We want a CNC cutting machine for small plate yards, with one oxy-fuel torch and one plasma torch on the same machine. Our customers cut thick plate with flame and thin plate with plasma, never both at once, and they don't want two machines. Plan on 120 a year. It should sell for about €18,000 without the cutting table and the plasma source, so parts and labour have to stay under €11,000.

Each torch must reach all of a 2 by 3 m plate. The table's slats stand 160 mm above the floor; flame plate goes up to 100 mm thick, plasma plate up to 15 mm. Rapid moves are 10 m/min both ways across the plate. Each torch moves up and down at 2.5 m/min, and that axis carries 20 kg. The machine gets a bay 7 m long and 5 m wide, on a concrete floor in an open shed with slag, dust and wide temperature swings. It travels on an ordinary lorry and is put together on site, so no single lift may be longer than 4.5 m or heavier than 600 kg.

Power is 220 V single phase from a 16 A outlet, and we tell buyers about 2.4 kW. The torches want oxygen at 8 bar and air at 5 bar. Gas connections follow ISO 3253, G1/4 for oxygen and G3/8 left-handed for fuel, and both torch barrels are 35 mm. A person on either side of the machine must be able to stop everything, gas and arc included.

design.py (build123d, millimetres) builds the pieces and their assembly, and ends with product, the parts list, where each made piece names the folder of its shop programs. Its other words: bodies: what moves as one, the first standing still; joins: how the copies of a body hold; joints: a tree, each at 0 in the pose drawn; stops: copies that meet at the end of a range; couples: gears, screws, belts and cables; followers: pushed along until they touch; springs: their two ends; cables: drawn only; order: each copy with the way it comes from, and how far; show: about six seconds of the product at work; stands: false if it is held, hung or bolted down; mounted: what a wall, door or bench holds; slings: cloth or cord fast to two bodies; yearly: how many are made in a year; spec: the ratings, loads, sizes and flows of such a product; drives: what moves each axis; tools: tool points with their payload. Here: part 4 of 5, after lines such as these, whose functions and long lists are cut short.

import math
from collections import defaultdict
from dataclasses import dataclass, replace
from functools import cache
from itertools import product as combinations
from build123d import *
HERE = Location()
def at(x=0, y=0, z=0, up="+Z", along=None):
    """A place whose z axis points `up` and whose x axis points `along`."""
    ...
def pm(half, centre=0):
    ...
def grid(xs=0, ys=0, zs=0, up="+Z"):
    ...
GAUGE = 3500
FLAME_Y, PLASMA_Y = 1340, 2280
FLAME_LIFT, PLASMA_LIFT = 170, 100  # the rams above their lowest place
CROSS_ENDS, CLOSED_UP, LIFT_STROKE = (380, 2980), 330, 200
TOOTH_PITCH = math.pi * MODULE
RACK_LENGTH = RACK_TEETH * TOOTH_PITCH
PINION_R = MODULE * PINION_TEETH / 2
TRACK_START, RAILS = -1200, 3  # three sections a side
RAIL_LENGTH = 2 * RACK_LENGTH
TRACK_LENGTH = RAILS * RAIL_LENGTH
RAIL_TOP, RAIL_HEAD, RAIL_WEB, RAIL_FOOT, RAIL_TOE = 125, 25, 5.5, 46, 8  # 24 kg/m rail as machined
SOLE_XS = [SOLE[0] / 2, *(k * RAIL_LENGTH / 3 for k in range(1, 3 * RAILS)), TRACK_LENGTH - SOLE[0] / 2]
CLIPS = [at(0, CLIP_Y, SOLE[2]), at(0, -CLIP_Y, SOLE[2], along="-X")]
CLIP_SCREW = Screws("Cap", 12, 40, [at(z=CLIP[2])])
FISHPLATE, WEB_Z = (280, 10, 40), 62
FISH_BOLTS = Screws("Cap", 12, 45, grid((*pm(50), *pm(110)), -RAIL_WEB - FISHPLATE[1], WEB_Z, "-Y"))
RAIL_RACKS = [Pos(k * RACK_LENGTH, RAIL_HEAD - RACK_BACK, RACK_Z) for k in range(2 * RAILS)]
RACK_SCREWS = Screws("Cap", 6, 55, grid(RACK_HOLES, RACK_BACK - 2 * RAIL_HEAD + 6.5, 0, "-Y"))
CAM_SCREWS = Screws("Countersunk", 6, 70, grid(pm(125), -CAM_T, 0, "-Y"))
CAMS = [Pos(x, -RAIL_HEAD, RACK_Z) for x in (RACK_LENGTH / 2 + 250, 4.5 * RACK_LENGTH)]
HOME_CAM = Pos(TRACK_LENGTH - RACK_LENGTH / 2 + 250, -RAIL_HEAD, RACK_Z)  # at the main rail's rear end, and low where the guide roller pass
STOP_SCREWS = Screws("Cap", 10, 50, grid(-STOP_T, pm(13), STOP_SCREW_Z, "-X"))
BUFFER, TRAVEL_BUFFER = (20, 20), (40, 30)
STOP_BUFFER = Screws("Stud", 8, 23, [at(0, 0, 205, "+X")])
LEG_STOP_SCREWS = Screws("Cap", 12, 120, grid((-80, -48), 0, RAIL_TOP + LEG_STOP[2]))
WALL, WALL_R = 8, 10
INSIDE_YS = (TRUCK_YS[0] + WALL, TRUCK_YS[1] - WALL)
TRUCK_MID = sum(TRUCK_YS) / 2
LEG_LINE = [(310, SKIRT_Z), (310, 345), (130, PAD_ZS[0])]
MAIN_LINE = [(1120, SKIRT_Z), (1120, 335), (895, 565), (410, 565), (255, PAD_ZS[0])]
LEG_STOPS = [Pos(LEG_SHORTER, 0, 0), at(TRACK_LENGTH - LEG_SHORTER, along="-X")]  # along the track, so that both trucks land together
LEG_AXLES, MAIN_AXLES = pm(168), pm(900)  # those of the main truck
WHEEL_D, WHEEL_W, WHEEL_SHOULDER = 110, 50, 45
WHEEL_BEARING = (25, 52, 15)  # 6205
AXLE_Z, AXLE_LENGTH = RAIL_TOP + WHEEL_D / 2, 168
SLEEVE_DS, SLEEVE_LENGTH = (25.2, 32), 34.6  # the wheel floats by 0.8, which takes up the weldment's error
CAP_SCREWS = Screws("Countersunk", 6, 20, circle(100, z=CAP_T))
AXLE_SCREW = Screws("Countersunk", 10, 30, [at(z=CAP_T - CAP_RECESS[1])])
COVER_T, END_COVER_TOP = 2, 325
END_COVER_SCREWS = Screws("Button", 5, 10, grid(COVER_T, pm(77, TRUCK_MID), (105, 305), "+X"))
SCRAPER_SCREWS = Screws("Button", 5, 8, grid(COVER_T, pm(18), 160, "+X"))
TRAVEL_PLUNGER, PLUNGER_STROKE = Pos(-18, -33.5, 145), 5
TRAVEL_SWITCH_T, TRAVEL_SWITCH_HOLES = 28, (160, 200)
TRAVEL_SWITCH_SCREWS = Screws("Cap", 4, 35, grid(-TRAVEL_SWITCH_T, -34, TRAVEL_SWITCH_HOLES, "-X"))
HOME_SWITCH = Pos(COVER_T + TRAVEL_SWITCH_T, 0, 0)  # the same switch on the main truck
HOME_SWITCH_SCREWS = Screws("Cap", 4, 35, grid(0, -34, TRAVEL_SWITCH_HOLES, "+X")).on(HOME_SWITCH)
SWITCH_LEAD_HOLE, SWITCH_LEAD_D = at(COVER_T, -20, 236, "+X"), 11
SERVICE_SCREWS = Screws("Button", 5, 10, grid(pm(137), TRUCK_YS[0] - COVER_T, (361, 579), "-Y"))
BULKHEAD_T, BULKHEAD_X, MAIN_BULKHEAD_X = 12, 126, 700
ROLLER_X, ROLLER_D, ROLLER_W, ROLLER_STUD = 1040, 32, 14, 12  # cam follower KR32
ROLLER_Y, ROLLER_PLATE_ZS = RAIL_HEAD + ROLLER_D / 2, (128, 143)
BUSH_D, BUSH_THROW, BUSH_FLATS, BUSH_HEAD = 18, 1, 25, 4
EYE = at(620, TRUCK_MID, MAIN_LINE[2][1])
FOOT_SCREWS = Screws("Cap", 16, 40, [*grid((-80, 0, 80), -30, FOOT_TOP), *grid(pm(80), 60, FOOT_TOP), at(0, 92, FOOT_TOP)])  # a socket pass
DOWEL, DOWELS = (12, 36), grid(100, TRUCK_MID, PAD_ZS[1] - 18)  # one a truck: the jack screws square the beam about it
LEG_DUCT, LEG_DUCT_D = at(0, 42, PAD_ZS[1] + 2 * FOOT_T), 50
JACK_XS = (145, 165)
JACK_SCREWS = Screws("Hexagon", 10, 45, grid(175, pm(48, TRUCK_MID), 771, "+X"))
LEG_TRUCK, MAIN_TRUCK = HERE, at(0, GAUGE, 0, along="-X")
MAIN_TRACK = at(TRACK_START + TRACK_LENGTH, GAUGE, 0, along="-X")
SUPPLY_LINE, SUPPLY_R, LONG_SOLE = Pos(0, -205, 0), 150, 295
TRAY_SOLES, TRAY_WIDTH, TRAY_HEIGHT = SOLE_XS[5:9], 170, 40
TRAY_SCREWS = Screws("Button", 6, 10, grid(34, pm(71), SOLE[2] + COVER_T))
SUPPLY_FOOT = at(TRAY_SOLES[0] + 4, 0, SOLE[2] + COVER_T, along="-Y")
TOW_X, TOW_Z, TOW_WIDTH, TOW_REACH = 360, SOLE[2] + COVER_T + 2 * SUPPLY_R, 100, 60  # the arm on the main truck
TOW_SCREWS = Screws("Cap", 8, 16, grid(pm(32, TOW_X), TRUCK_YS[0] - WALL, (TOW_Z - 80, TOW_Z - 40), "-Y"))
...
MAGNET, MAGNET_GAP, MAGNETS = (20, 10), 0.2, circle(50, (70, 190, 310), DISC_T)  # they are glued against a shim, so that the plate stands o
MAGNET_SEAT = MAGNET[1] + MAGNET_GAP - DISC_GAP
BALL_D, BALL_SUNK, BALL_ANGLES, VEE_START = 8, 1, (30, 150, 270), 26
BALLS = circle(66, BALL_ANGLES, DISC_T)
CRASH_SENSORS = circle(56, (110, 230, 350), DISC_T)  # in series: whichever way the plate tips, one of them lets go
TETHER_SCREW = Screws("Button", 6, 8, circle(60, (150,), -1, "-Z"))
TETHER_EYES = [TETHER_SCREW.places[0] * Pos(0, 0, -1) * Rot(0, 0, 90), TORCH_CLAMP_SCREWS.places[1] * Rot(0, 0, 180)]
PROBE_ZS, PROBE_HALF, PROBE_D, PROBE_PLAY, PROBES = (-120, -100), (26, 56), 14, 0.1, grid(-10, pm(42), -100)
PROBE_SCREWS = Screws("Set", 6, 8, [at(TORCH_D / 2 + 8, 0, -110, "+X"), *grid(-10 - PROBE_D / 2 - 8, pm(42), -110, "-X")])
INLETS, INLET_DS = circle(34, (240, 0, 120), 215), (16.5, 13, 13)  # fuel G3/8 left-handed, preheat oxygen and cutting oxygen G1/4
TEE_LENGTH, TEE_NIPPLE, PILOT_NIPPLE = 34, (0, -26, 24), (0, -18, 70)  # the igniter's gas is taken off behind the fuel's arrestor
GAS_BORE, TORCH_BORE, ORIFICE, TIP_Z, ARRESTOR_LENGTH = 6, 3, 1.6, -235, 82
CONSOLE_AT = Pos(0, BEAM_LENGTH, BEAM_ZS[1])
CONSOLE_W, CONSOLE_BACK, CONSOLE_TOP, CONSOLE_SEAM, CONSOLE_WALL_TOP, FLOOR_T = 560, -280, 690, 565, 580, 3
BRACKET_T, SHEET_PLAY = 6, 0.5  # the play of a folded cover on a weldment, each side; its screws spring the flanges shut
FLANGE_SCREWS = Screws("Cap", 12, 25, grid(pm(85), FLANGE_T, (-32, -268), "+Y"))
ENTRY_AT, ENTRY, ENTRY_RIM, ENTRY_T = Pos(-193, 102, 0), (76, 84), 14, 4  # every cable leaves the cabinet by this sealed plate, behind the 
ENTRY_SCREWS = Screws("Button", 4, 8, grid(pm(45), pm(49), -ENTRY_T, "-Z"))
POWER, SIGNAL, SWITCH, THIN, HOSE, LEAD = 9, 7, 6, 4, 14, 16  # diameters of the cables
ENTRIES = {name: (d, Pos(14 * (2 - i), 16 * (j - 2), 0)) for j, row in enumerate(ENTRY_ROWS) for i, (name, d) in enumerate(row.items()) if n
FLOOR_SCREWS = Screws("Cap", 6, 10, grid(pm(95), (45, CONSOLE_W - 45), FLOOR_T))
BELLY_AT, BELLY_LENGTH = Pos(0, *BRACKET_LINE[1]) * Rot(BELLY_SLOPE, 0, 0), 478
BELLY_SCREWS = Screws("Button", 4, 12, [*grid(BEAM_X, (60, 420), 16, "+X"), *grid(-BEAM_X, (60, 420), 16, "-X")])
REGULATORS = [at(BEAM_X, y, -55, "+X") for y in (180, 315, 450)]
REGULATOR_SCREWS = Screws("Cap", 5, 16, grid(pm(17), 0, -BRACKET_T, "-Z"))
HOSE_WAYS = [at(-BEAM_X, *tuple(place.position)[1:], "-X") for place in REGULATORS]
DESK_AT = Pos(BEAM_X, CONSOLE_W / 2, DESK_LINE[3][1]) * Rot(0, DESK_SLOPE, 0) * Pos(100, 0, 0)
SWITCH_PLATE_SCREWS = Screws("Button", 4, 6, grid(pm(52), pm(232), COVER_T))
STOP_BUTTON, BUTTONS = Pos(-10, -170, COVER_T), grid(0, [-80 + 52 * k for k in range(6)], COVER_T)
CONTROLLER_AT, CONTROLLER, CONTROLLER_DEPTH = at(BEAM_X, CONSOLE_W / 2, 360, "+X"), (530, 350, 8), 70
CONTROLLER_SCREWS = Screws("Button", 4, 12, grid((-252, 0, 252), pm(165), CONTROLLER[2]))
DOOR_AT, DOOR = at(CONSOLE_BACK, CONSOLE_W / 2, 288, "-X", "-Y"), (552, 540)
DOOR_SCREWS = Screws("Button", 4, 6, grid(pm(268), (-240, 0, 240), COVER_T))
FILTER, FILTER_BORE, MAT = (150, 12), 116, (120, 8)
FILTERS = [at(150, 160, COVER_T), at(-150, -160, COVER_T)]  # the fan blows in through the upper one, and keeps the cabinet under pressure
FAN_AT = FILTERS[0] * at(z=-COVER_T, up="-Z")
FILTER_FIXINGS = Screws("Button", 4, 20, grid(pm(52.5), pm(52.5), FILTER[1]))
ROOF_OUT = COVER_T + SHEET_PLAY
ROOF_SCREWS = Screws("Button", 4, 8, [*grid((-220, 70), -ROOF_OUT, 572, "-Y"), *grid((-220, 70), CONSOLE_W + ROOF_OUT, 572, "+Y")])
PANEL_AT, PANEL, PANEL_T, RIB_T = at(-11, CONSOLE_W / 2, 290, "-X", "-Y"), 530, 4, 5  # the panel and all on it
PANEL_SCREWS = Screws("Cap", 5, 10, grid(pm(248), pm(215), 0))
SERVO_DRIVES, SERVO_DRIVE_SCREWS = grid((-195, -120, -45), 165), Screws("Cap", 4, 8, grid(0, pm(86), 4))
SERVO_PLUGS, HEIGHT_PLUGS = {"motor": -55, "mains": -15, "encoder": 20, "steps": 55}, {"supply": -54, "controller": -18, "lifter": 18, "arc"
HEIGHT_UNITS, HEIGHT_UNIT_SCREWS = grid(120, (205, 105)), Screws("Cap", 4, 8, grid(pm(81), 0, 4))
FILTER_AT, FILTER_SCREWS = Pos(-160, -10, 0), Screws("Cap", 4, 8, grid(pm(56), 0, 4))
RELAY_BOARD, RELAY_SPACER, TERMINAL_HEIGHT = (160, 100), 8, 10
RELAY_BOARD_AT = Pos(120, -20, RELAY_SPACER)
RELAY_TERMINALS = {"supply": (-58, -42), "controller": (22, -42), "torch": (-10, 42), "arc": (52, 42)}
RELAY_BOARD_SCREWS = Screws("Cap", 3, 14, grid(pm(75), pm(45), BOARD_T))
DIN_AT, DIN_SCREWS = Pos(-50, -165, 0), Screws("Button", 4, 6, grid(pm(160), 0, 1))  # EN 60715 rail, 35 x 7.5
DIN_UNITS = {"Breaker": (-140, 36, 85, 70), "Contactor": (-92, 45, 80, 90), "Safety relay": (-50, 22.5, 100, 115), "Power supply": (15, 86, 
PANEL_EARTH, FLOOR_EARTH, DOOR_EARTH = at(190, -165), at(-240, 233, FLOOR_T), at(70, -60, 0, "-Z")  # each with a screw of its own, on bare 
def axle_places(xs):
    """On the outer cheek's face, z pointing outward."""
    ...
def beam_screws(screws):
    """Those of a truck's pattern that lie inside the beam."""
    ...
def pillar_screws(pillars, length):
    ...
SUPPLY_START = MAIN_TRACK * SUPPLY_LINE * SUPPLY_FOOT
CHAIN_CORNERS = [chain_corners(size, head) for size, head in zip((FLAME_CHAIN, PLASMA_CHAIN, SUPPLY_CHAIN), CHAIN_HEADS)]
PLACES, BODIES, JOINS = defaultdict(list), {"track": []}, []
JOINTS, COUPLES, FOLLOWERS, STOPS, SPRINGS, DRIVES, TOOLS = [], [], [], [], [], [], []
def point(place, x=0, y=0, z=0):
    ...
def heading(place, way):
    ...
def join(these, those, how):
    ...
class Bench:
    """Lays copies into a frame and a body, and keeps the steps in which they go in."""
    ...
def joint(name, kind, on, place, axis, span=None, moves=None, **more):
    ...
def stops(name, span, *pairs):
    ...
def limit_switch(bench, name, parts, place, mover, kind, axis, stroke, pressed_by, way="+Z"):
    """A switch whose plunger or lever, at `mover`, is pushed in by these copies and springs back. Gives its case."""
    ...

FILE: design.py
def lay_track(bench, for_leg):
    """One rail on its sole plates. Gives its rails, racks and buffers."""
    soles = [Pos(x, 0, 0) for x in SOLE_XS]
    long = [] if for_leg else TRAY_SOLES
    bench.put("Sole plate", [sole for sole, x in zip(soles, SOLE_XS) if x not in long])
    bench.put("Sole plate long", [Pos(x, 0, 0) for x in long])
    sections = ["Rear stop rail", *["Rail"] * (RAILS - 2), "Front stop rail"] if for_leg else ["Rail"] * RAILS
    rails = [bench.put(name, Pos(k * RAIL_LENGTH, 0, 0))[0] for k, name in enumerate(sections)]
    butts = [Pos(k * RAIL_LENGTH, 0, 0) for k in range(1, RAILS)]
    bench.put("Fishplate", [butt * side for butt in butts for side in (HERE, at(along="-X"))], "-Y", 60)
    bench.screw(FISH_BOLTS.on(*butts))
    bench.put("Nut M12", [place * at(z=-2 * (RAIL_WEB + FISHPLATE[1]), up="-Z") for place in FISH_BOLTS.on(*butts).places], travel=30)
    clips = [sole * clip for sole in soles for clip in CLIPS]
    bench.put("Rail clip", clips, travel=30)
    bench.screw(CLIP_SCREW.on(*clips))
    racks = [bench.put("Rail rack", place, "+Y")[0] for place in RAIL_RACKS]
    screws, longer = RACK_SCREWS.on(*RAIL_RACKS), CAM_SCREWS.on(*CAMS if for_leg else [HOME_CAM])
    bench.screw(replace(screws, places=[p for p in screws.places if all(abs(p.position.X - q.position.X) > 1 for q in longer.places)]))
    ends = [HERE, at(TRACK_LENGTH, along="-X")]
    bench.put("End plate" if for_leg else "End stop", ends, "-X")
    bench.screw(STOP_SCREWS.on(*ends))
    bench.put(*("Limit cam", CAMS) if for_leg else ("Home cam", HOME_CAM), "-Y")
    bench.screw(longer)
    if for_leg:
        bench.put("Leg stop", LEG_STOPS)
        bench.screw(LEG_STOP_SCREWS.on(*LEG_STOPS))
    return rails, racks, bench.put("Travel buffer", STOP_BUFFER.on(*LEG_STOPS if for_leg else ends).places, travel=30)


def spring_set(bench, name, post_body, lug_body, lug, way, loose_post=None):
    """The spring on its sleeve between post and lug, a rod that is tight in the post, and beyond the lug the nut that sets the mesh."""
    seat_ = at(0, LUG[1], 0, "+Y")
    both = bench.aside(name, body=post_body)
    sleeve = both.put("Spring sleeve", seat_)
    spring = both.put("Mesh spring", seat_, travel=60)
    bench.fit(both, way, 80)
    if loose_post:  # a slide in mesh can't make room for the free spring, so the nut draws it up before the post is screwed down
        bench.put(loose_post, way="-Y", travel=30, body=post_body)
    bench.screw(SPRING_ROD, post_body)
    nut = bench.put("Lock nut M8", at(0, LUG_Y + LUG[1], 0, "+Y"), travel=13, body=post_body)
    SPRINGS.append({"copy": spring[0], "from": [post_body, point(bench.frame, y=LUG[1])], "to": [lug_body, point(bench.frame, y=LUG_Y)]})
    return nut + [lug], sleeve + [lug]


def gear_motor(bench, name, axis, servo, rack):
    """Reducer, keyed pinion and motor on a slide, with the pinion turned into mesh with the rack."""
    pinion_body, rotor_body = f"{name} pinion", f"{name} rotor"
    along_rack = (PLACES[rack.rpartition("-")[0]][int(rack.rpartition("-")[2]) - 1].inverse() * bench.frame).position.X
    mesh = Rot(0, 0, math.degrees((TOOTH_PITCH / 2 - along_rack % TOOTH_PITCH) / PINION_R) - 90)
    reducer = bench.aside(f"{name} reducer")
    case = reducer.put(f"{axis} reducer")
    output = reducer.put(f"{axis} reducer output", mesh, body=pinion_body)
    sun = reducer.put(f"{axis} reducer input", body=rotor_body)
    reducer.steps[:] = [{"put": case + output + sun}]
    reducer.put(f"{axis} key", mesh, "+X", 20, pinion_body)
    bench.fit(reducer, travel=60)
    bench.screw(servo.flange_screws)
    pinion = bench.put(f"{axis} pinion", mesh * Pos(0, 0, SHAFT_END), "-Z", 60, pinion_body)
    bench.put("Pinion washer", Pos(0, 0, SHAFT_END - 2), "-Z", 30, pinion_body)
    bench.screw(PINION_SCREW, pinion_body)
    motor = bench.put((f"{axis} motor", f"{axis} rotor"), travel=60, body=(bench.body, rotor_body))
    bench.screw(servo.motor_screws)
    for body in (pinion_body, rotor_body):
        joint(body, "hinge", bench.body, bench.frame, "+Z")
    turns = math.degrees(-1 / PINION_R) * sum(heading(bench.frame, "+X"))
    COUPLES.append({"follows": pinion_body, "drive": axis.lower(), "ratio": turns, "between": [pinion[0], rack]})  # it rolls along all the rack's sections; only the one under it is named
    COUPLES.append({"follows": rotor_body, "drive": pinion_body, "ratio": RATIO, "between": [sun[0], output[0]], "unit": True})
    return motor


def travel_drive(truck, name, rack):
    """The deck with its guides, the slide under it, and the gear motor, built on the bench."""
    slide_body = f"{name} slide"
    bench = truck.aside(f"{name} drive", TRAVEL_DRIVE)
    bench.put("Travel deck")
    lugs = bench.put("Spring lug", [place * HANGING for place in TRAVEL_SPRINGS])
    bench.screw(LUG_SCREWS.on(HANGING).on(*TRAVEL_SPRINGS))
    bench.put(("Drive rail", "Drive block"), TRAVEL_GUIDES, body=(truck.body, slide_body))
    bench.screw(DRIVE_RAIL_SCREWS.on(*TRAVEL_GUIDES))
    slide = bench.aside(slide_body, body=slide_body)
    slide.put("Travel slide")
    slide.put("Short post", TRAVEL_SPRINGS)
    slide.screw(POST_SCREWS[LUG_DROP].on(*TRAVEL_SPRINGS))
    bench.fit(slide, "-Z")
    moving = bench.within(HERE, slide_body)
    moving.screw(DRIVE_BLOCK_SCREWS.on(*TRAVEL_GUIDES))
    joint(slide_body, "slide", truck.body, bench.frame, "+Y", (0, MESH_TRAVEL))
    for place, lug, way in zip(TRAVEL_SPRINGS, lugs, ("-X", "+X")):
        stops(slide_body, (0, MESH_TRAVEL), *spring_set(bench.within(place), f"{name} spring {way}", slide_body, truck.body, lug, way))
    motor = gear_motor(moving, name, "Travel", SERVO_750, rack)
    moving.put("Travel guard", way="-Z", travel=60)
    moving.screw(TRAVEL_GUARD_SCREWS)
    truck.fit(bench, "-Z", 450)
    truck.screw(DECK_SCREWS.on(*DECK_SEATS).on(TRAVEL_DRIVE))
    DRIVES.append({"joint": "travel", "by": motor, "rated": 3200, "peak": 4200, "speed": 167})  # 2.4 N m x 30 x 0.9 on a pinion of radius 20; the drive limits the torque to 130 %, which teeth and stops bear


def fit_wheel(truck, name, x, rail):
    bench = truck.aside(name, at(x, 0, AXLE_Z, "+Y"))
    width, rings = WHEEL_BEARING[2], ("Wheel bearing outer", "Wheel bearing inner")
    wheel = bench.put("Wheel", body=name)
    first = bench.put(rings, at(z=width - WHEEL_W / 2, up="-Z"), travel=40, body=(name, truck.body))
    bench.put("Bearing sleeve", Pos(0, 0, width - WHEEL_W / 2), travel=60)
    second = bench.put(rings, at(z=WHEEL_W / 2 - width), travel=40, body=(name, truck.body))
    join(wheel, [first[0], second[0]], "press")
    truck.fit(bench, "+Y", 200)  # from below
    truck.put("Axle sleeve", [at(x, WHEEL_W / 2, AXLE_Z, "+Y"), at(x, -WHEEL_W / 2 - SLEEVE_LENGTH, AXLE_Z, "+Y")], "+Y", 150)
    place = axle_places(x)[0]
    truck.put("Axle", place, travel=200)
    truck.put("Axle cap", place, travel=30)
    truck.screw(CAP_SCREWS.on(place))
    truck.screw(AXLE_SCREW.on(place))
    joint(name, "hinge", truck.body, bench.frame, "+Z")
    COUPLES.append({"follows": name, "drive": "travel", "between": [wheel[0], rail], "friction": True})  # it rolls idle along all the rail's sections; only the one under it is named


def build_truck(site, name, frame, line, axles, rails, rack):
    """Welds a truck, fits it out on the bench and sets it on its rail. Gives its end covers."""
    main, title = name == "main", name.title()
    truck = site.aside(f"{name} truck", frame, "gantry")
    inner = truck.put(f"{title} inner cheek")
    truck.put("Axle boss", grid(axles, INSIDE_YS[1], AXLE_Z, "-Y"), weld=inner)
    walls = truck.put("Drive bulkhead", DECK_SEATS, "-Y", weld=inner)
    if main:
        walls += truck.put("Main bulkhead", [Pos(x, 0, 0) for x in pm(MAIN_BULKHEAD_X)], "-Y", weld=inner)
        walls += truck.put("Roller plate", [Pos(x, 0, 0) for x in pm(ROLLER_X)], "-Y", weld=inner)
    halves = [HERE, at(0, 2 * TRUCK_MID, 0, along="-X")]
    walls += truck.put(f"{title} skin", halves, "+X", weld=inner)
    outer = truck.put(f"{title} outer cheek", way="-Y", weld=walls)
    pad = truck.put(f"{title} pad", weld=inner + outer)
    if main:
        truck.put("Jack block", weld=pad)
        eyes = [half * EYE for half in halves]
        truck.put("Eye bolt", eyes, travel=40)
        truck.put("Nut M12", [eye * at(z=-WALL, up="-Z") for eye in eyes], travel=30)
        for x, end in zip(pm(ROLLER_X), ("front", "rear")):
            truck.put("Eccentric bush", Pos(x - BUSH_THROW, ROLLER_Y, ROLLER_PLATE_ZS[1]), travel=30)
            for y, side, head in ((-ROLLER_Y, "outer", 0), (ROLLER_Y, "inner", BUSH_HEAD)):
                roller, place = f"{end} {side} roller", Pos(x, y, ROLLER_PLATE_ZS[0])
                copies = truck.put(("Roller stud", "Roller"), place, "-Z", 60, (truck.body, roller))
                truck.put("Roller nut", Pos(x, y, ROLLER_PLATE_ZS[1] + head))
                truck.by_way_of((0, 0, 25), (0, TRUCK_MID - y, 0), (math.copysign(150, x), 0, 0))  # through the window in the truck's end
                joint(roller, "hinge", truck.body, truck.frame * place, "+Z")
                COUPLES.append({"follows": roller, "drive": "travel", "between": [copies[1], rails[end == "front"]], "friction": True})
    truck.put("Dowel", DOWELS, travel=40, press=pad)
    for x in axles:
        ahead = point(truck.frame, x)[0]
        fit_wheel(truck, f"{name} {'front' if ahead > 0 else 'rear'} wheel", x, rails[ahead > TRACK_START + RAIL_LENGTH])
    travel_drive(truck, name, rack)
    truck.put("Mesh plug", MESH_HOLES, travel=30, press=inner)
    if main:
        truck.put("Tow arm", way="-Y", travel=30)
        truck.screw(TOW_SCREWS)
    truck.put("Service cover", way="-Y", travel=30)
    truck.screw(SERVICE_SCREWS)
    covers = []
    for half, end in zip(halves, ("ahead", "behind")):
        seat_ = half * Pos(line[0][0], 0, 0)
        flat = HERE if end == "ahead" else Pos(COVER_T, 2 * TRUCK_MID, 0) * Rot(0, 0, 180)  # the same cover, its other face outward
        inside = HERE if end == "ahead" else Pos(0, 2 * TRUCK_MID, 0)
        bench = truck.aside(f"{name} cover {end}", seat_)
        with_switch = end == ("ahead" if main else "behind")  # at the rear of each truck, so that each drive is homed by itself
        covers += bench.put("Switch cover" if with_switch else "End cover", flat)
        bench.put("Scraper", inside, "-X", 30)
        bench.screw(SCRAPER_SCREWS.on(inside))
        if with_switch:
            plunger, place, screws, cams = ("home plunger", HOME_SWITCH, HOME_SWITCH_SCREWS, ["Home cam-1"]) if main else ("travel plunger", flat, TRAVEL_SWITCH_SCREWS.on(flat), ["Limit cam-1", "Limit cam-2"])
            limit_switch(bench, plunger, ("Travel switch", "Travel switch plunger"), place, TRAVEL_PLUNGER, "slide", "+Z", PLUNGER_STROKE, cams, "+X" if main else "-X")
            bench.screw(screws)
            bench.put("Nut M4", [place * at(z=-TRAVEL_SWITCH_T - COVER_T, up="-Z", along="+Y") for place in screws.places], travel=20)
            bench.put("Cover grommet", flat * SWITCH_LEAD_HOLE, travel=20)
        truck.fit(bench, "+X", 60)
        truck.screw(END_COVER_SCREWS.on(seat_))
    site.fit(truck)
    return covers


def build_beam(site):
    """Welds the beam, bolts it onto the trucks and fits its racks, guides and band wheels. Gives the racks."""
    weld = site.aside("beam", body="gantry")
    front = weld.put("Beam front")
    weld.put("Rack ledge", way="+X", weld=front)
    bottom = weld.put("Beam bottom", way="-X", weld=front)
    webs = weld.put("Diaphragm", [Pos(0, y - WALL / 2, 0) for y in DIAPHRAGM_YS], "-X", weld=front + bottom)
    ends = weld.put("Beam near end", way="-X", weld=front + bottom) + weld.put("Beam far end", Pos(0, BEAM_LENGTH - FLANGE_T, 0), "-X", weld=front + bottom)
    top = weld.put("Beam top", weld=front + webs + ends)
    back = weld.put("Beam back", way="-X", weld=top + bottom + ends)
    weld.put("Beam foot", [LEG_TRUCK, MAIN_TRUCK], "-Z", weld=front + bottom)
    site.fit(weld)
    beam = site.within(HERE, "gantry")
    beam.put("Thin nut M10", [MAIN_TRUCK * place * Pos(0, 0, JACK_XS[1] - 175) for place in JACK_SCREWS.places], travel=40)
    beam.screw(JACK_SCREWS.on(MAIN_TRUCK))
    beam.screw(FOOT_SCREWS.on(LEG_TRUCK, MAIN_TRUCK))
    for truck, out in ((LEG_TRUCK, -300), (MAIN_TRUCK, 500)):
        beam.put("Duct bush", Pos(0, (truck * LEG_DUCT).position.Y, BOX_ZS[0]), press=bottom)
        beam.by_way_of((0, 0, 140), (0, out, 0))  # through the beam's open end
    beam.put("Duct bush", BEAM_INLET, travel=40, press=back)
    for k, y in enumerate(DIAPHRAGM_YS):
        beam.put("Edge trim", Pos(0, y - WALL / 2, 0))
        beam.by_way_of((0, HAND_HOLES[k // 2].position.Y - y, 0), (-250, 0, 0))
    beam.put("Blanking plug", [Pos(p.position.X, p.position.Y, BEAM_ZS[1]) for p in beam_screws(FOOT_SCREWS)], travel=30, snap=top)
    beam.put("Beam grommet", [switch * CROSS_SWITCH_HOLE * at(z=-WALL, up="-Z") for switch in CROSS_SWITCHES], travel=30)
    racks = [beam.put("Beam rack", place)[0] for place in BEAM_RACKS]
    beam.screw(LEDGE_SCREWS.on(*BEAM_RACKS))
    beam.put("Guide seat", GUIDES, in_place="poured", glue=front)
    beam.put("Guide rail", GUIDES, travel=60)
    beam.screw(GUIDE_SCREWS.on(*GUIDES))
    for place, name in zip(BAND_ENDS, ("near band wheel", "far band wheel")):
        bench = beam.aside(name, at(*place.position, "-Z"))  # the wheel hangs on its bearings by its shoulder
        bench.put("Band pin")
        wheel = bench.put("Band wheel", travel=60, body=name)
        for z in (-BAND_BEARING[2], 0):
            outer, _ = bench.put(("Band bearing outer", "Band bearing inner"), Pos(0, 0, z), travel=60, body=(name, "gantry"))
            join(wheel, [outer], "press")
        bench.put("Band spacer", Pos(0, 0, BAND_BEARING[2]), travel=30)
        bench.put("Band bracket", FORK_SIDES, travel=30)
        bench.screw(BAND_PIN_SCREW.on(*FORK_SIDES))
        beam.fit(bench, "+X", 150)
        beam.screw(FORK_SCREWS.on(*FORK_SIDES).on(place))
        joint(name, "hinge", "gantry", at(*place.position), "+Z")
    tensioners = [BAND_ENDS[0] * place for place in TENSIONERS]
    beam.put("Tension block", tensioners, "+X", 30)
    beam.screw(TENSIONER_SCREWS.on(*tensioners))
    beam.screw(TENSION_SCREW.on(*tensioners))
    return racks


def build_lifter(carriage, name, lift):
    """A lifter, built on the bench and screwed to its carriage by the ears. Gives the bench of its ram."""
    ram_body, screw_body, slider_at = f"{name} ram", f"{name} screw", Pos(0, 0, SLIDER_LOW + lift)
    bench = carriage.aside(f"{name} lifter", LIFTER_AT)
    bottom = bench.put("Lifter bottom")
    bench.put("Ram wiper", way="-Z", travel=30, glue=bottom)
    shafts = bench.put("Lifter shaft", SHAFTS)
    bench.screw(SHAFT_FOOT_SCREW.on(*SHAFTS))
    low = bench.put("End buffer", [shaft * Pos(0, 0, BOTTOM_ZS[1]) for shaft in SHAFTS], travel=400)
    slide = bench.aside(f"{name} slider", slider_at, ram_body)
    slider = slide.put("Slider")
    lower = slide.put("Ball bushing", grid(0, SHAFT_YS, BUSHING_SUNK, "-Z"), travel=70, glue=slider)  # with retaining compound
    slide.put("Bushing spacer", grid(0, SHAFT_YS, BUSHING_SUNK), travel=80)
    upper = slide.put("Ball bushing", grid(0, SHAFT_YS, SLIDER_HEIGHT - BUSHING_SUNK), travel=70, glue=slider)
    ram = slide.aside(ram_body)
    ram.put("Ram dowel", [place * Pos(0, 0, -RAM_DOWEL[1] / 2) for place in RAM_DOWELS], travel=30, press=ram.put("Ram"))
    slide.fit(ram, "-Z", 30)
    slide.screw(RAM_SCREWS)
    start = len(slide.steps)
    nut, screw = slide.put("Ball nut", travel=400), slide.put("Ball screw", slider_at.inverse(), body=screw_body)
    slide.steps[start:] = [{**slide.steps[start], "put": nut + screw}]
    slide.screw(NUT_SCREWS)
    bench.fit(slide, travel=600)
    high = bench.put("End buffer", [shaft * Pos(0, 0, TOP_ZS[0] - END_BUFFER[1]) for shaft in SHAFTS], travel=100)
    JOINS.extend([ring, shaft, "press"] for ring, shaft in zip(low + high, 2 * shafts))
    bench.put("Lifter top", travel=100)
    bench.screw(SHAFT_HEAD_SCREW.on(*SHAFTS))
    for k in (2, 1):
        bench.put(("Screw bearing outer", "Screw bearing inner"), Pos(0, 0, BEARING_TOP - k * SCREW_BEARING[2]), travel=80, body=(bench.body, screw_body))
    for z in (0, 6):  # locked against each other
        bench.put("Bearing nut", Pos(0, 0, BEARING_TOP + z), travel=50, body=screw_body)
    bench.put("Coupling", travel=50, body=screw_body)
    bench.put("Motor bridge", travel=80)
    motor = bench.put(("Lift motor", "Lift motor shaft"), travel=50, body=(bench.body, screw_body))
    bench.screw(LIFT_MOTOR_SCREWS)
    bench.screw(COUPLING_SCREWS, screw_body)
    bench.put("Lifter lid", travel=30)
    back = bench.aside(f"{name} lifter back")
    back.put("Lifter back")
    board = back.aside(f"{name} limit board", LIMIT_BOARD_AT)
    bare = board.put("Limit board")
    for place, end in zip(LIMIT_SWITCHES, ("low", "high")):
        join(limit_switch(board, f"{name} {end} button", ("Microswitch", "Microswitch button"), place, SWITCH_BUTTON, "slide", "-Y", BUTTON_STROKE, slider), bare, "solder")
    back.put("Limit spacer", [LIMIT_BOARD_AT * place * Pos(0, 0, -BOARD_T - LIMIT_SPACER) for place in LIMIT_BOARD_SCREWS.places], travel=30)
    back.fit(board, travel=30)
    back.screw(LIMIT_BOARD_SCREWS.on(LIMIT_BOARD_AT))
    bench.fit(back, "-X", 60)
    for screws in FRAME_SCREWS.values():
        bench.screw(screws)
    bench.put("Lifter plug", LIFTER_PLUGS.places, travel=40)
    bench.put("Lifter cover", way="+X", travel=150)
    bench.put("Motor cover", way="+X", travel=150)
    for screws in (*LIFTER_COVER_SCREWS.values(), MOTOR_COVER_SCREW):
        bench.screw(screws)
    carriage.fit(bench, "+X")
    carriage.screw(EAR_SCREWS.on(LIFTER_AT))
    span = (-lift, LIFT_STROKE - lift)
    joint(f"{name} lift", "slide", carriage.body, bench.frame * slider_at, "+Z", span, ram_body)
    stops(f"{name} lift", span, (lower[0], low[0]), (upper[0], high[0]))
    joint(screw_body, "hinge", carriage.body, bench.frame * Pos(0, 0, TOP_ZS[0]), "+Z")
    COUPLES.append({"follows": screw_body, "drive": f"{name} lift", "ratio": -360 / SCREW_LEAD, "between": [screw[0], nut[0]], "unit": True})
    DRIVES.append({"joint": f"{name} lift", "by": motor, "rated": 900, "peak": 1800, "speed": 42, "brake": True})  # 0.8 N m at 500 rpm on a lead of 5
    return carriage.within(LIFTER_AT * slider_at, ram_body)

def build_holder(ram, name, slid):
    """Neck, cross block and bar. Gives the bench of the bar's nose."""
    body, top = f"{name} holder", CROSS_BLOCK_ZS[1]
    holder = ram.within(Pos(0, 0, HOLDER_Z))
    holder.put("Holder neck", Pos(0, 0, top), "-Z", 40)
    cross = holder.put("Cross block", way="-Z", travel=40)
    holder.screw(NECK_SCREW)
    pin = holder.put("Tilt pin", TILT_PIN_AT * Pos(0, 0, -TILT_PIN_SEAT), travel=30, press=cross)
    along = holder.within(at(slid, 0, 0, "+X"), body)
    bar = along.put("Holder bar", travel=150)
    along.put("Plate pin", PLATE_PIN_AT * Pos(0, 0, -PLATE_PIN[1]), travel=30, press=bar)
    plate = along.put("Tilt plate", way="-Z", travel=80)
    along.screw(BAR_SCREW)
    holder.put("Star knob", HOLDER_KNOB.places, travel=60)
    joint(body, "turn-slide", ram.body, holder.frame, "+X", holds_by=[cross[0], bar[0]], range={"slide": [-BAR_TRAVEL - slid, BAR_TRAVEL - slid], "turn": list(pm(BAR_TILT))})
    stops(f"{body}.turn", pm(BAR_TILT), plate + pin, plate + pin)
    return along.within(Pos(0, 0, BAR_NOSE))


def clamp_torch(nose, parts, tethered=False):
    """The clamp on a spigot whose shoulder is the bench's origin, and the torch in it. Gives the torch's bench."""
    torch = nose.within(at(up="+X").inverse() * Pos(TORCH_CLAMP[0] / 2, 0, 0))
    clamp = torch.put("Torch clamp", way="+X", travel=40)
    nose.screw(SPIGOT_SCREW)
    barrel = torch.put(parts, travel=300)[0]
    lower, upper = TORCH_CLAMP_SCREWS.places
    if tethered:
        torch.put("Tether eye", TETHER_EYES[1], travel=15)
    torch.screw(replace(TORCH_CLAMP_SCREWS, places=[lower, upper * Pos(0, 0, tethered)]))
    join(clamp, [barrel], "clamp")
    return torch


def build_carriage(site, name, y, rack=None):
    """Blocks, plate, band clamp, post and junction box; with the drive if there is a rack to run on. Gives its bench, plate and pad."""
    body = f"{name} carriage"
    carriage = site.within(Pos(0, y, 0), body)
    for place in BLOCKS[::1 if rack else -1][::-1]:
        carriage.put("Guide block", place, "-X" if rack else "+X", (y if rack else BEAM_LENGTH - y) + 150)
    bench = carriage.aside(body)
    plate = bench.put(f"{name.title()} carriage")
    clamp = bench.within(BAND_CLAMP_AT)
    pad = clamp.put("Band pad", at(BAND_X - PLATE_XS[0], up="+X"), "-Z", 30)
    clamp.put("Band clamp", way="-X", travel=30)
    clamp.screw(BAND_CLAMP_SCREWS)
    stem = at(BAND_X - PLATE_XS[0] + PAD_T - PAD_RECESS + STEM_LENGTH, up="-X")
    clamp.put("Band knob", stem * STEM_KNOB.places[0], travel=30, glue=clamp.put("Knob stem", stem, "-Z", 60))
    if rack:
        drive, slide_body = bench.within(CROSS_DRIVE), "cross slide"
        drive.put("Cross deck", way="+Y", travel=30)
        drive.screw(CROSS_DECK_SCREWS)
        start = len(drive.steps)
        guides = drive.put("Mini rail", CROSS_GUIDES) + drive.put("Mini block", CROSS_GUIDE_BLOCKS, body=slide_body)
        drive.steps[start:] = [{**drive.steps[start], "put": guides}]
        drive.screw(MINI_RAIL_SCREWS.on(*CROSS_GUIDES))
        bench.put("Buffer", ARM_BUFFER.places, travel=30)
    carriage.fit(bench, "+X")
    carriage.screw(BLOCK_SCREWS.on(*BLOCKS))
    if rack:
        slide = carriage.aside("cross drive", CROSS_DRIVE, slide_body)
        slide.put("Cross slide")
        lug = slide.put("Spring lug", CROSS_SPRING)
        slide.screw(LUG_SCREWS.on(CROSS_SPRING))
        motor = gear_motor(slide, "cross", "Cross", SERVO_400, rack)
        carriage.fit(slide)
        drive = carriage.within(CROSS_DRIVE, slide_body)
        drive.screw(MINI_BLOCK_SCREWS.on(*CROSS_GUIDE_BLOCKS))
        joint(slide_body, "slide", body, drive.frame, "+Y", (0, MESH_TRAVEL))
        stops(slide_body, (0, MESH_TRAVEL), *spring_set(drive.within(CROSS_SPRING), "cross spring", body, slide_body, lug[0], "+Z", "Spring post"))
        drive.screw(POST_SCREWS[POST_DROP].on(CROSS_SPRING), body)
        DRIVES.append({"joint": "cross", "by": motor, "rated": 1700, "peak": 2200, "speed": 167})  # 1.27 N m x 30 x 0.9 on a pinion of radius 20; limited likewise
        carriage.put("Cross guard", way="-Z", travel=250)
        carriage.screw(CROSS_GUARD_SCREWS)
        carriage.put("Motor hood", way="+Y", travel=150)
        carriage.screw(HOOD_SCREWS)
    post = carriage.aside(f"{name} post")
    web = post.put("Post web")
    cheeks = [post.put("Post cheek" if rack else "Arched cheek", Pos(0, s * (POST_HALF + POST_T / 2), 0), way, weld=web)[0] for s, way in ((-1, "-Y"), (1, "+Y"))]
    post.put("Post shelf", weld=web + cheeks)
    post.put("Shelf grommet", SHELF_DUCTS, travel=30)
    post.put("Junction box", JUNCTION, travel=30)
    post.screw(JUNCTION_SCREWS.on(JUNCTION))
    carriage.fit(post, "-X")
    carriage.screw(POST_FIXINGS)
    return carriage, plate[0], pad[0]


def build_console(site):
    site = site.within(CONSOLE_AT, "gantry")
    bracket = site.aside("console bracket")
    flange = bracket.put("Bracket flange")
    cheeks = bracket.put("Gas panel", way="+X", weld=flange) + bracket.put("Bracket cheek", way="-X", weld=flange)
    end = bracket.put("Bracket end", way="+Y", weld=cheeks)
    bracket.put("Bracket top", weld=flange + cheeks + end)
    bracket.put("Fuel regulator", REGULATORS[0], travel=70)
    bracket.put("Regulator", REGULATORS[1:], travel=40)
    bracket.screw(REGULATOR_SCREWS.on(*REGULATORS))
    bracket.put("Duct bush", HOSE_WAYS, travel=40, press=cheeks[1:])
    site.fit(bracket, "+Y")
    site.screw(FLANGE_SCREWS)
    belly = site.aside("belly", BELLY_AT)
    belly.clinch(belly.put("Bracket belly"), BELLY_SCREWS.places, BRACKET_T + SHEET_PLAY)
    site.fit(belly, "-Z", 60)
    site.screw(BELLY_SCREWS.on(BELLY_AT))
    case = site.aside("console case")
    floor = case.put("Console floor")
    sides = case.put("Console side", [HERE, Pos(0, CONSOLE_W - COVER_T, 0)], weld=floor)
    for side, y, roof in zip(sides, (0, CONSOLE_W - 45 - COVER_T), (ROOF_SCREWS.places[:2], ROOF_SCREWS.places[2:])):
        case.clinch([side], roof, ROOF_OUT)
        case.put("Console rib", Pos(0, y, 0) if not y else Pos(0, CONSOLE_W, 2 * PANEL_AT.position.Z) * Rot(180, 0, 0), "+X", 500, weld=[side])
    front = case.put("Console front", way="+X", weld=floor + sides)
    case.clinch(front, CONTROLLER_SCREWS.on(CONTROLLER_AT).places, CONTROLLER[2])
    case.clinch(case.put("Console back", way="-X", weld=floor + sides), DOOR_SCREWS.on(DOOR_AT).places)
    case.put("Desk bottom", way="-Z", weld=sides + front)
    nose = case.aside("desk top")
    top = nose.put("Desk top", weld=sides + front)
    nose.clinch(top, SWITCH_PLATE_SCREWS.on(DESK_AT).places)
    case.fit(nose)
    case.earth(FLOOR_EARTH, FLOOR_T)
    site.fit(case)
    site.screw(FLOOR_SCREWS)
    site.put("Cable entry", ENTRY_AT, "-Z", 30)
    site.screw(ENTRY_SCREWS.on(ENTRY_AT))
    panel = site.aside("electrical panel", PANEL_AT)
    panel.put("Mounting panel")
    for name, places, screws in (("Servo drive", SERVO_DRIVES, SERVO_DRIVE_SCREWS), ("Height unit", HEIGHT_UNITS, HEIGHT_UNIT_SCREWS), ("Mains filter", [FILTER_AT], FILTER_SCREWS)):
        panel.put(name, places, travel=30)
        panel.screw(screws.on(*places))
    panel.put("Relay spacer", [RELAY_BOARD_AT * place * Pos(0, 0, -BOARD_T - RELAY_SPACER) for place in RELAY_BOARD_SCREWS.places], travel=30)
    panel.put("Relay board", RELAY_BOARD_AT, travel=30)
    panel.screw(RELAY_BOARD_SCREWS.on(RELAY_BOARD_AT))
    rail = panel.put("DIN rail", DIN_AT, travel=30)
    panel.screw(DIN_SCREWS.on(DIN_AT))
    for name, (x, *_) in DIN_UNITS.items():
        panel.put(name, DIN_AT * Pos(x, 0, 0), travel=30, snap=rail)
    panel.earth(PANEL_EARTH, PANEL_T)
    site.fit(panel, "+Y", 600)
    site.screw(PANEL_SCREWS.on(PANEL_AT))
    site.put(("Controller", "Screen", "Keypad"), CONTROLLER_AT, travel=100)
    site.screw(CONTROLLER_SCREWS.on(CONTROLLER_AT))
    desk = site.aside("switch plate", DESK_AT)
    desk.put("Switch plate")
    desk.put("Stop button", STOP_BUTTON, travel=60)
    desk.put("Push button", BUTTONS, travel=60)
    desk.put("Button nut", [place * at(z=-COVER_T, up="-Z") for place in (STOP_BUTTON, *BUTTONS)], travel=60)
    site.fit(desk, travel=60)
    site.screw(SWITCH_PLATE_SCREWS.on(DESK_AT))
    door = site.aside("console door", DOOR_AT)
    door.put("Console door")
    door.put(("Fan", "Fan guard"), FAN_AT, travel=30)
    door.put(("Filter grille", "Filter mat"), FILTERS, travel=30)
    door.screw(FILTER_FIXINGS.on(*FILTERS))
    door.put("Nut M4", [place * at(z=-FILTER[1] - COVER_T, up="-Z") for place in FILTER_FIXINGS.on(FILTERS[1]).places], travel=20)
    door.earth(DOOR_EARTH, COVER_T)
    site.fit(door, travel=60)
    site.screw(DOOR_SCREWS.on(DOOR_AT))
    site.put("Console roof", travel=60)
    site.screw(ROOF_SCREWS)


def build_supply(site):
    """The tray, the inlet plate and the chain that brings mains, gases and the plasma lead to the gantry."""
    floor = site.within(MAIN_TRACK * SUPPLY_LINE)
    floor.put("Supply tray", way="-Y", travel=200)
    floor.screw(TRAY_SCREWS.on(*(Pos(x, 0, 0) for x in TRAY_SOLES)))
    inlet = floor.aside("inlets", INLET_AT)
    inlet.put("Inlet plate")
    for name, place in zip(("Fuel union", "Gas union", "Gas union", "Mains inlet", "Plasma socket", "Signal socket"), UNIONS.places + SOCKETS):
        inlet.put(name, place, travel=50)
    inlet.screw(SOCKET_SCREWS.on(*SOCKETS))
    floor.fit(inlet, travel=60)
    floor.screw(INLET_SCREWS.on(INLET_AT))
    floor.put("Supply chain", SUPPLY_FOOT, in_place="threaded")
    floor.screw(CHAIN_SCREWS.on(SUPPLY_FOOT))
    site.within(MAIN_TRUCK, "gantry").screw(CHAIN_SCREWS.on(SUPPLY_HEAD))


SITE = Bench("track")
near_rails, near_racks, near_buffers = lay_track(SITE.within(Pos(TRACK_START, 0, 0)), for_leg=True)
main_rails, main_racks, main_buffers = lay_track(SITE.within(MAIN_TRACK), for_leg=False)
UNDER_PINION = int(-TRACK_START // RACK_LENGTH)
leg_covers = build_truck(SITE, "leg", LEG_TRUCK, LEG_LINE, LEG_AXLES, near_rails, near_racks[UNDER_PINION])
main_covers = build_truck(SITE, "main", MAIN_TRUCK, MAIN_LINE, MAIN_AXLES, main_rails[::-1], main_racks[::-1][UNDER_PINION])
beam_racks = build_beam(SITE)
flame, flame_plate, flame_pad = build_carriage(SITE, "flame", FLAME_Y, beam_racks[int((FLAME_Y + CROSS_DRIVE.position.Y - LEDGE_START) // RACK_LENGTH)])
plasma, plasma_plate, plasma_pad = build_carriage(SITE, "plasma", PLASMA_Y)

gantry = SITE.within(HERE, "gantry")
gantry.put("Nip guard", BAND_ENDS, "+X", 60)
gantry.screw(NIP_GUARD_SCREWS.on(*BAND_ENDS))
band = gantry.put("Steel band", BAND_ENDS[0], in_place="threaded")
gantry.put("Band pillar", BAND_PILLARS.on(*BAND_ENDS).places, travel=30)
gantry.put("Band cover", BAND_ENDS, "+X", 60)
gantry.screw(pillar_screws(BAND_PILLARS.on(*BAND_ENDS), BAND_PILLAR))
gantry.put("Cross stop", CROSS_STOPS, "+X", 30)
gantry.screw(CROSS_STOP_SCREWS.on(*CROSS_STOPS))
cross_buffers = gantry.put("Cross buffer", CROSS_BUFFER.on(*CROSS_STOPS).places, travel=30)
for place, end, side, plate in zip(CROSS_SWITCHES, ("near", "far"), pm(1), (flame_plate, plasma_plate)):
    limit_switch(gantry, f"{end} lever", ("Cross switch", "Cross switch lever"), place, LEVER_AT, "hinge", "+Z", side * LEVER_SWING, [plate], "-Z")
gantry.screw(CROSS_SWITCH_SCREWS.on(*CROSS_SWITCHES))
gantry.put(("Stop box", "Stop box knob"), STOP_BOX, travel=30)
gantry.screw(STOP_BOX_SCREWS.on(STOP_BOX))
gantry.put("Hand cover", HAND_HOLES, travel=30)
gantry.screw(HAND_SCREWS.on(*HAND_HOLES))
gantry.put("Earth lug", BEAM_EARTH.places[0] * Pos(0, 0, -1), travel=15)
gantry.screw(BEAM_EARTH)
gantry.put("Cap pillar", CAP_PILLARS.places, travel=30)
gantry.put("End cap", way="-Y", travel=80)
gantry.screw(pillar_screws(CAP_PILLARS, CAP_PILLAR))
for place in TROUGHS:
    gantry.put("Chain trough", place, "-X")
gantry.screw(TROUGH_SCREWS.on(*TROUGHS))

flame_torch = clamp_torch(build_holder(build_lifter(flame, "flame", FLAME_LIFT), "flame", 0), ("Flame torch", "Flame nozzle"))
TEE_AT = Pos(INLETS[0].position)
ARRESTORS = [TEE_AT * Pos(0, 0, TEE_LENGTH), *INLETS[1:]]
flame_torch.put("Pilot tee", TEE_AT, travel=30)
flame_torch.put("Fuel arrestor", ARRESTORS[0], travel=30)
flame_torch.put("Arrestor", ARRESTORS[1:], travel=30)
probes = flame_torch.aside("probes")
probes.put("Probe bracket")
probes.put("Igniter", PROBES[0], travel=100)
probes.put("Pilot nozzle", PROBES[0], "-Z", 30)
probes.put("Height probe", PROBES[1], travel=100)
probes.put("Probe ring", PROBES[1], "-Z", 30)
flame_torch.fit(probes, "-Z", 150)
flame_torch.screw(PROBE_SCREWS)
valves = flame.aside("gas valves")
valves.put("Valve bracket")
valves.put(("Fuel valve", "Fuel valve coil"), VALVES[0], "+X", 30)
valves.put(("Gas valve", "Valve coil"), VALVES[1:], "+X", 30)
valves.screw(VALVE_SCREWS.on(*VALVES))
flame.fit(valves, "+X", 100)
flame.screw(VALVE_BRACKET_SCREWS)

nose = build_holder(build_lifter(plasma, "plasma", PLASMA_LIFT), "plasma", -BAR_TRAVEL)
mount = nose.aside("breakaway mount")
disc = mount.put("Magnet disc")
magnets = mount.put("Magnet", [place * Pos(0, 0, -MAGNET_SEAT) for place in MAGNETS], travel=30, glue=disc)
mount.put("Ball", [place * Pos(0, 0, -BALL_SUNK) for place in BALLS], travel=30, glue=disc)
mount.put("Crash sensor", CRASH_SENSORS, travel=60)
mount.put("Sensor nut", [place * at(z=-DISC_T, up="-Z") for place in CRASH_SENSORS], travel=22)
mount.put("Tether eye", TETHER_EYES[0], travel=15)
mount.screw(TETHER_SCREW)
nose.fit(mount, travel=30)
nose.screw(SPIGOT_SCREW)
nose.put("Breakaway plate", Pos(0, 0, DISC_T + DISC_GAP), travel=30, magnet=magnets)
plasma_torch = clamp_torch(nose.within(Pos(0, 0, DISC_T + DISC_GAP + KEEPER_T)), ("Plasma torch", "Plasma head", "Plasma nozzle"), tethered=True)
plasma_torch.put("Ohmic ring", way="-Z", travel=50, clamp=["Plasma nozzle-1"])
# A lifter's 20 kg less holder and torch. The plasma lifter bears it behind the breakaway, which is meant to let go of more than a torch
TOOLS += [{"on": "Flame torch-1", "at": point(flame_torch.frame, z=TIP_Z), "payload_kg": 15}, {"on": disc[0], "at": point(nose.frame, z=DISC_T), "payload_kg": 15}]

for name, foot, carriage in zip(("Flame chain", "Plasma chain"), CHAIN_FEET, (flame, plasma)):
    gantry.put(name, foot, in_place="threaded")
    gantry.screw(CHAIN_SCREWS.on(foot))
    carriage.screw(CHAIN_SCREWS.on(CHAIN_HEAD))
build_console(SITE)
build_supply(SITE)

REACH = MAIN_LINE[0][0] + COVER_T + TRAVEL_BUFFER[1]
TRAVEL = (TRACK_START + REACH, TRACK_START + TRACK_LENGTH - REACH)
CROSS = [y - FLAME_Y for y in CROSS_ENDS]
SPACING = (FLAME_Y + CLOSED_UP - PLASMA_Y, CROSS_ENDS[1] + CLOSED_UP - PLASMA_Y)
# The plasma carriage runs on the beam's own guides; the band, to which both carriages are clamped, ties it to the flame carriage
joint("spacing", "slide", "flame carriage", Pos(BEAM_X, PLASMA_Y, BEAM_MID), "+Y", SPACING, "plasma carriage", holds_by=[plasma_pad, band[0]])
joint("cross", "slide", "gantry", Pos(BEAM_X, FLAME_Y, BEAM_MID), "+Y", CROSS, "flame carriage", after={"spacing": SPACING[0]})
joint("travel", "slide", "track", Pos(0, GAUGE, RAIL_TOP), "+X", TRAVEL, "gantry", lifts_off=True)  # only its weight keeps it on the rails
stops("travel", TRAVEL, *zip(main_covers, main_buffers[::-1]))
stops("travel", TRAVEL, *zip(leg_covers[::-1], near_buffers))
stops("cross", CROSS, (flame_plate, cross_buffers[0]), (plasma_plate, cross_buffers[1]))
COUPLES.append({"follows": "far band wheel", "drive": "near band wheel", "between": ["Band wheel-2", "Band wheel-1"], "belt": band[0]})


def outward(body="track"):
    """The joints from the track out."""
    return [later for first in JOINTS if first["on"] == body for later in (first, *outward(first["moves"]))]


# ---------------------------------------------------------------- cables and hoses

CABLES = []
FREE_LOOP = 600  # the radius that a hanging loop would like to take


def on(body, frame, *corners, radius=None):
    return [(body, (frame * Pos(*corner)).position, radius) for corner in corners]


def shared(wanted, lengths):
    """What each corner gets of the legs beside it."""
    room = [min(1, length / max(a + b, 1)) for length, a, b in zip(lengths, wanted, wanted[1:])]
    return [want * min(room[max(k - 1, 0):k + 1]) for k, want in enumerate(wanted)]


def cable(d, finish, *runs):
    """A cable along corners, each rounded to four diameters, and on to its own radius, as far as its neighbours leave room."""
    corners = [corner for run in runs for corner in run]
    legs = [b[1] - a[1] for a, b in zip(corners, corners[1:])]
    halves = [0, *(math.tan(math.radians(a.get_angle(b)) / 2) for a, b in zip(legs, legs[1:])), 0]
    least = shared([4 * d * half for half in halves], [leg.length for leg in legs])
    more = shared([max((corner[2] or 0) * half - back, 0) for corner, half, back in zip(corners, halves, least)], [leg.length - a - b for leg, a, b in zip(legs, least, least[1:])])
    backs = [a + b for a, b in zip(least, more)]
    through = []
    for k, leg in enumerate(legs):
        way = leg.normalized()
        ends = [(corners[k][0], corners[k][1] + way * backs[k]), (corners[k + 1][0], corners[k + 1][1] - way * backs[k + 1])]
        if (ends[1][1] - ends[0][1]).length < d:
            ends = [(ends[0][0], (ends[0][1] + ends[1][1]) / 2)] if 0 < k < len(legs) - 1 else [ends[k > 0]]
        through += [[body, [round(v, 1) for v in place], [round(v, 3) + 0 for v in way]] for body, place in ends]
    CABLES.append({"d": d, "finish": finish, "through": through})


def in_beam(*corners):
    return on("gantry", HERE, *corners)


def in_console(*corners):
    return on("gantry", CONSOLE_AT, *corners)


def on_panel(*corners):
    return on("gantry", CONSOLE_AT * PANEL_AT, *corners)


# Terminals on the panel, all open toward the door
def servo_plug(k, name):
    return tuple((SERVO_DRIVES[k] * Pos(6, SERVO_PLUGS[name], 150)).position)


def height_plug(k, name):
    return tuple((HEIGHT_UNITS[k] * Pos(HEIGHT_PLUGS[name], 0, 55)).position)


def din_terminal(name, side, offset=0, tier=0):
    x, _, height, depth = DIN_UNITS[name]
    return tuple((DIN_AT * Pos(x + offset, side * (3 * height / 8 + tier), depth - 15)).position)


def relay_terminal(name):
    return tuple((RELAY_BOARD_AT * Pos(*RELAY_TERMINALS[name], BOARD_T + TERMINAL_HEIGHT)).position)


def lifted(terminal, height):
    return [terminal, (*terminal[:2], height)]


def patch(d, finish, a, b, height):
    cable(d, finish, on_panel(*lifted(a, height), *lifted(b, height)[::-1]))


def over_panel(terminal, height, x):
    """From a terminal over the panel's top edge into the room behind the controller."""
    return on_panel(*lifted(terminal, height), (terminal[0], PANEL / 2 + 35, height), (terminal[0], PANEL / 2 + 35, PANEL_AT.position.X - x))


def to_controller(d, terminal, height, z):
    y, back = CONSOLE_W / 2 - terminal[0], BEAM_X - CONTROLLER_DEPTH
    cable(d, "grey plastic", over_panel(terminal, height, back - 28), in_console((back - 28, y, z), (back, y, z)))


def entry(name):
    return (CONSOLE_AT * ENTRY_AT * ENTRIES[name][1]).position


def leave(name, finish, terminal, height, *runs):
    """A cable from a terminal, down the panel and out through the cabinet's floor."""
    x, y, z = entry(name)
    across = CONSOLE_AT.position.Y + CONSOLE_W / 2 - y
    cable(ENTRIES[name][0], finish, on_panel(*lifted(terminal, height), (across, 80 - PANEL / 2, height)), in_beam((x, y, z + 50)), *runs)


def into_beam(name, to_y):
    """Through the bush in the beam's back and along the diaphragms' windows, three by three, well behind the band."""
    x, y, _ = entry(name)
    _, middle_y, middle_z = BEAM_INLET.position
    (i, j, _), pitch = entry(name) - entry("near switch"), 11
    side, z = pitch * i / 14, middle_z - pitch * j / 16
    return in_beam((x, y, z), (x, middle_y + side, z), (side - 47, middle_y + side, z), (side - 47, to_y, z)), z


TROUGH_END, TROUGH_Z = TROUGH_START + 2 * TROUGH_LENGTH, BEAM_ZS[1] + 10


def along_trough(x, z, lane, layer, to_y):
    """From behind the beam at x and z, up onto its top and along the trough between the slotted wall and the chains."""
    y = TROUGH_END + 20 + 0.4 * (lane + 120)
    return in_beam((x, BEAM_LENGTH - 25, z), (x, BEAM_LENGTH - 95, layer), (x, y + lane - x, layer), (lane, y, layer), (lane, to_y, layer))


def through_chain(which, foot, bodies, lane):
    """The corners along a chain, from its bend on; the lane is a place on the line before its foot."""
    lane, (radius, corners) = (foot.inverse() * Pos(lane)).position.X, CHAIN_CORNERS[which]
    bend, top, knee = ((lane, *corner) for corner in corners[1:4])
    return [*on(bodies[0], foot, bend, radius=radius), *on(bodies[1], foot, top, radius=radius), *on(bodies[1], foot, knee)]


def cross_chain(which, x, y):
    """Into a chain on the beam from the gap between their feet."""
    start = (x, y, CHAIN_FEET[which].position.Z + CHAIN[1] / 2)
    return in_beam(start) + through_chain(which, CHAIN_FEET[which], ("gantry", ("flame carriage", "plasma carriage")[which]), start)


RISE_X = -190


def supply_chain(fitting, depth, lane, reach):
    """From the back of the inlet plate through the floor's chain, and up from the tow arm."""
    place, (x, y, z) = MAIN_TRACK * SUPPLY_LINE * INLET_AT * fitting, SUPPLY_START.position
    start = (x + reach, y + lane, z + CHAIN[1] / 2)
    rise = in_beam(*((RISE_X, y + lane, TOW_Z + up) for up in (CHAIN[1] / 2, 150)))
    return on("track", place, (0, 0, -depth), (0, 0, -depth - 45)) + on("track", HERE, start) + through_chain(2, SUPPLY_START, ("track", "gantry"), start) + rise


def on_flame(*corners, radius=None):
    return on("flame carriage", flame.frame, *corners, radius=radius)


def on_plasma(*corners, radius=None):
    return on("plasma carriage", plasma.frame, *corners, radius=radius)


CHAIN_Z, BOX_TOP = SHELF_ZS[1] + CHAIN[1] / 2, SHELF_ZS[1] + JUNCTION_BOX[2]
BOX_X, BOX_Y = JUNCTION.position.X, JUNCTION.position.Y

# Mains and earth, and the plasma source's signals
for name, finish, terminal, height, socket, lane in (("mains", "black rubber", din_terminal("Breaker", -1), 160, SOCKETS[0], -23), ("plasma signals", "grey plastic", din_terminal("Terminal row", -1, -4), 75, SOCKETS[2], -11)):
    leave(name, finish, terminal, height, in_beam((*tuple(entry(name))[:2], 830)), supply_chain(socket, 35, lane, 30)[::-1])
x, y, z = entry("mains")
cable(THIN, "green plastic", in_beam((x, y, z + 40), (x + 40, y, z + 40)), on_panel((190, -250, 40), *lifted((190, -181, 1), 40)[::-1]))  # the mains cable's earth core
patch(THIN, "green plastic", (190, -176, 1), din_terminal("Terminal row", -1, 36), 60)
BARREL = (0, -15, 1)  # of a lug
cable(THIN, "green plastic", on_panel(*lifted(din_terminal("Terminal row", -1, 12), 229)), on("gantry", CONSOLE_AT * FLOOR_EARTH, (0, -15, 30), BARREL))
cable(THIN, "green plastic", on_panel(*lifted(din_terminal("Terminal row", -1, 20), 240), (200, -184, 240), (200, -45, 240)), on("gantry", CONSOLE_AT * DOOR_AT * DOOR_EARTH, (0, -15, 29), BARREL))  # with slack to lift the door off
lug = BEAM_EARTH.places[0]
leave("earth", "green plastic", din_terminal("Terminal row", -1, 28), 135, in_beam((*tuple(entry("earth"))[:2], lug.position.Z)), on("gantry", lug, (0, -15, 34), (0, -15, 0)))
FILTER_IN, FILTER_OUT = (tuple((FILTER_AT * Pos(x, 0, 45)).position) for x in pm(35))
patch(8, "black rubber", din_terminal("Breaker", 1), FILTER_IN, 110)
patch(8, "black rubber", FILTER_OUT, din_terminal("Contactor", -1, -14), 135)
patch(6, "black rubber", (FILTER_OUT[0], FILTER_OUT[1] + 15, 45), din_terminal("Power supply", -1), 150)
for k in range(3):
    patch(SIGNAL, "black rubber", din_terminal("Contactor", 1, 14 * (k - 1)), servo_plug(k, "mains"), 180)
    to_controller(6, servo_plug(k, "steps"), 176, 470)

# 24 V and the stop circuit
patch(6, "blue plastic", din_terminal("Power supply", 1), din_terminal("Terminal row", 1, -35), 145)
patch(SIGNAL, "blue plastic", din_terminal("Terminal row", 1, -24), din_terminal("Safety relay", -1, 7), 165)
patch(5, "blue plastic", din_terminal("Safety relay", -1, -7), din_terminal("Contactor", -1), 125)
patch(5, "blue plastic", din_terminal("Safety relay", -1), relay_terminal("supply"), 175)
for k in range(2):
    patch(6, "blue plastic", din_terminal("Safety relay", 1, 8 * k - 4, -8), height_plug(k, "supply"), 165 - 25 * k)
    to_controller(6, height_plug(k, "controller"), 85 + 25 * k, 470 - 30 * k)
patch(5, "grey plastic", din_terminal("Terminal row", 1, 10), height_plug(1, "arc"), 80)
patch(THIN, "grey plastic", din_terminal("Terminal row", 1, 20), relay_terminal("arc"), 60)
to_controller(SIGNAL, din_terminal("Terminal row", 1, -13), 110, 410)
to_controller(SIGNAL, relay_terminal("controller"), 125, 380)
cable(THIN, "blue plastic", on_panel(*lifted(din_terminal("Terminal row", 1, 35), 215)), on("gantry", CONSOLE_AT * DOOR_AT * FAN_AT, (56, 30, 58), (56, 30, 38)))
DESK = CONSOLE_AT * DESK_AT
for button in BUTTONS[1:]:
    y = CONSOLE_W / 2 + button.position.Y
    cable(THIN, "grey plastic", on("gantry", DESK * button, (0, 0, -42), (0, 0, -62)), in_console((40, y, 72), (40, y, 240), (BEAM_X - CONTROLLER_DEPTH, y, 240)))
for d, button, offset, x in ((SWITCH, STOP_BUTTON, 0, 10), (THIN, BUTTONS[0], -7, 20)):  # the first push button resets the safety relay
    cable(d, "yellow plastic", over_panel(din_terminal("Safety relay", 1, offset), 225, x), in_console((x, CONSOLE_W / 2 + button.position.Y, 72)), on("gantry", DESK * button, (0, 0, -62), (0, 0, -42)))

# Travel motors, limit switches and the second stop button
for k, (name, truck) in enumerate((("leg", LEG_TRUCK), ("main", MAIN_TRUCK))):
    before_duct = (truck * LEG_DUCT).position.Y + 80
    for part, finish, below, side in (("motor", "orange plastic", 45, 1), ("encoder", "grey plastic", 13, -1)):
        run, z = into_beam(f"{name} {part}", before_duct)
        (_, y, plug), duct = (TRAVEL_DRIVE * Pos(0, 0, SERVO_750.stack + SERVO_750.motor_length - below)).position, LEG_DUCT.position.Y + 11 * side
        out = 92 + 10 * side
        leave(f"{name} {part}", finish, servo_plug(k, part), 200 if side > 0 else 214, run, on("gantry", truck, (0, duct, z), (0, duct, 640), (out, y, 500), (out, y, plug), (SERVO_750.frame / 2 + 10, y, plug)))
    switch, way, end = (("travel switch", -1, LEG_LINE[0][0]), ("home switch", 1, MAIN_LINE[0][0]))[k]
    run, z = into_beam(switch, before_duct)
    (_, y, low), gland = SWITCH_LEAD_HOLE.position, end + COVER_T + TRAVEL_SWITCH_T / 2
    inside = [(14, LEG_DUCT.position.Y, z), (14, LEG_DUCT.position.Y, 640), (260, y, 380), *([(MAIN_BULKHEAD_X, 0, 300), (end - 120, y, 270)] if k else []), (end - 50, y, low)]
    leave(switch, "grey plastic", din_terminal("Terminal row", -1, 8 * k - 38), 90 + 8 * k, run, on("gantry", truck, *((way * u, v, w) for u, v, w in (*inside, (end + 62, y, low), (end + 62, y, 284), (gland, -41, 284), (gland, -41, 221)))))
for k, (name, switch) in enumerate(zip(("near switch", "far switch"), CROSS_SWITCHES)):
    hole_x, y, _ = (switch * CROSS_SWITCH_HOLE).position
    run, z = into_beam(name, y + 55)
    leave(name, "grey plastic", din_terminal("Terminal row", -1, 8 * k - 22), 106 + 8 * k, run, in_beam((hole_x, y, z)), on("gantry", switch, (CROSS_SWITCH_HOLE.position.X, 0, -18), (-42, 0, -18)))
run, z = into_beam("beam stop", STOP_BOX.position.Y + 80)
leave("beam stop", "yellow plastic", din_terminal("Safety relay", 1, 7), 155, run, in_beam((-58, STOP_BOX.position.Y, BEAM_MID), tuple(STOP_BOX.position)))


# Along the trough and through the chains: the cross motor, the junction boxes, the gases and the plasma lead
def to_trough(name, lane, to_y):
    x, y, z = entry(name)
    return in_beam((x, y, z - 55)) + along_trough(x, z - 55, lane, TROUGH_Z, to_y)


def to_flame_chain(name, lane):
    y = CHAIN_MID - 40 + 0.4 * lane
    return to_trough(name, lane - 87, y) + cross_chain(0, lane, y - 45)


# The motor's cable drops beside the shelf, under the plasma lead of the closed-up carriages
for part, finish, lane, below, height, turn_y, up_x, up_z in (("motor", "orange plastic", -34, 45, 200, 72, 130, SHELF_ZS[0] - 80), ("encoder", "grey plastic", -23, 13, 214, 0, 185, BOX_TOP + 20)):
    plug_x, plug_y, plug_z = (CROSS_DRIVE * Pos(SERVO_400.frame / 2 + 10, 0, SERVO_400.stack + SERVO_400.motor_length - below)).position
    leave(f"cross {part}", finish, servo_plug(2, part), height, to_flame_chain(f"cross {part}", lane), on_flame((lane, turn_y, CHAIN_Z), (up_x, 72, up_z), (up_x, 72, plug_z + 56), (plug_x, 72, plug_z), (plug_x, plug_y, plug_z)))
for name, terminal, lane, gland in (("torch", relay_terminal("torch"), -12, -20), ("flame lifter", height_plug(0, "lifter"), -1, 5)):
    leave(name, "black rubber", terminal, 170, to_flame_chain(name, lane), on_flame((lane, -75 - lane, CHAIN_Z), (BOX_X + gland, -75 - lane, CHAIN_Z - 14), (BOX_X + gland, BOX_Y - JUNCTION_BOX[1] / 2, CHAIN_Z - 14)))
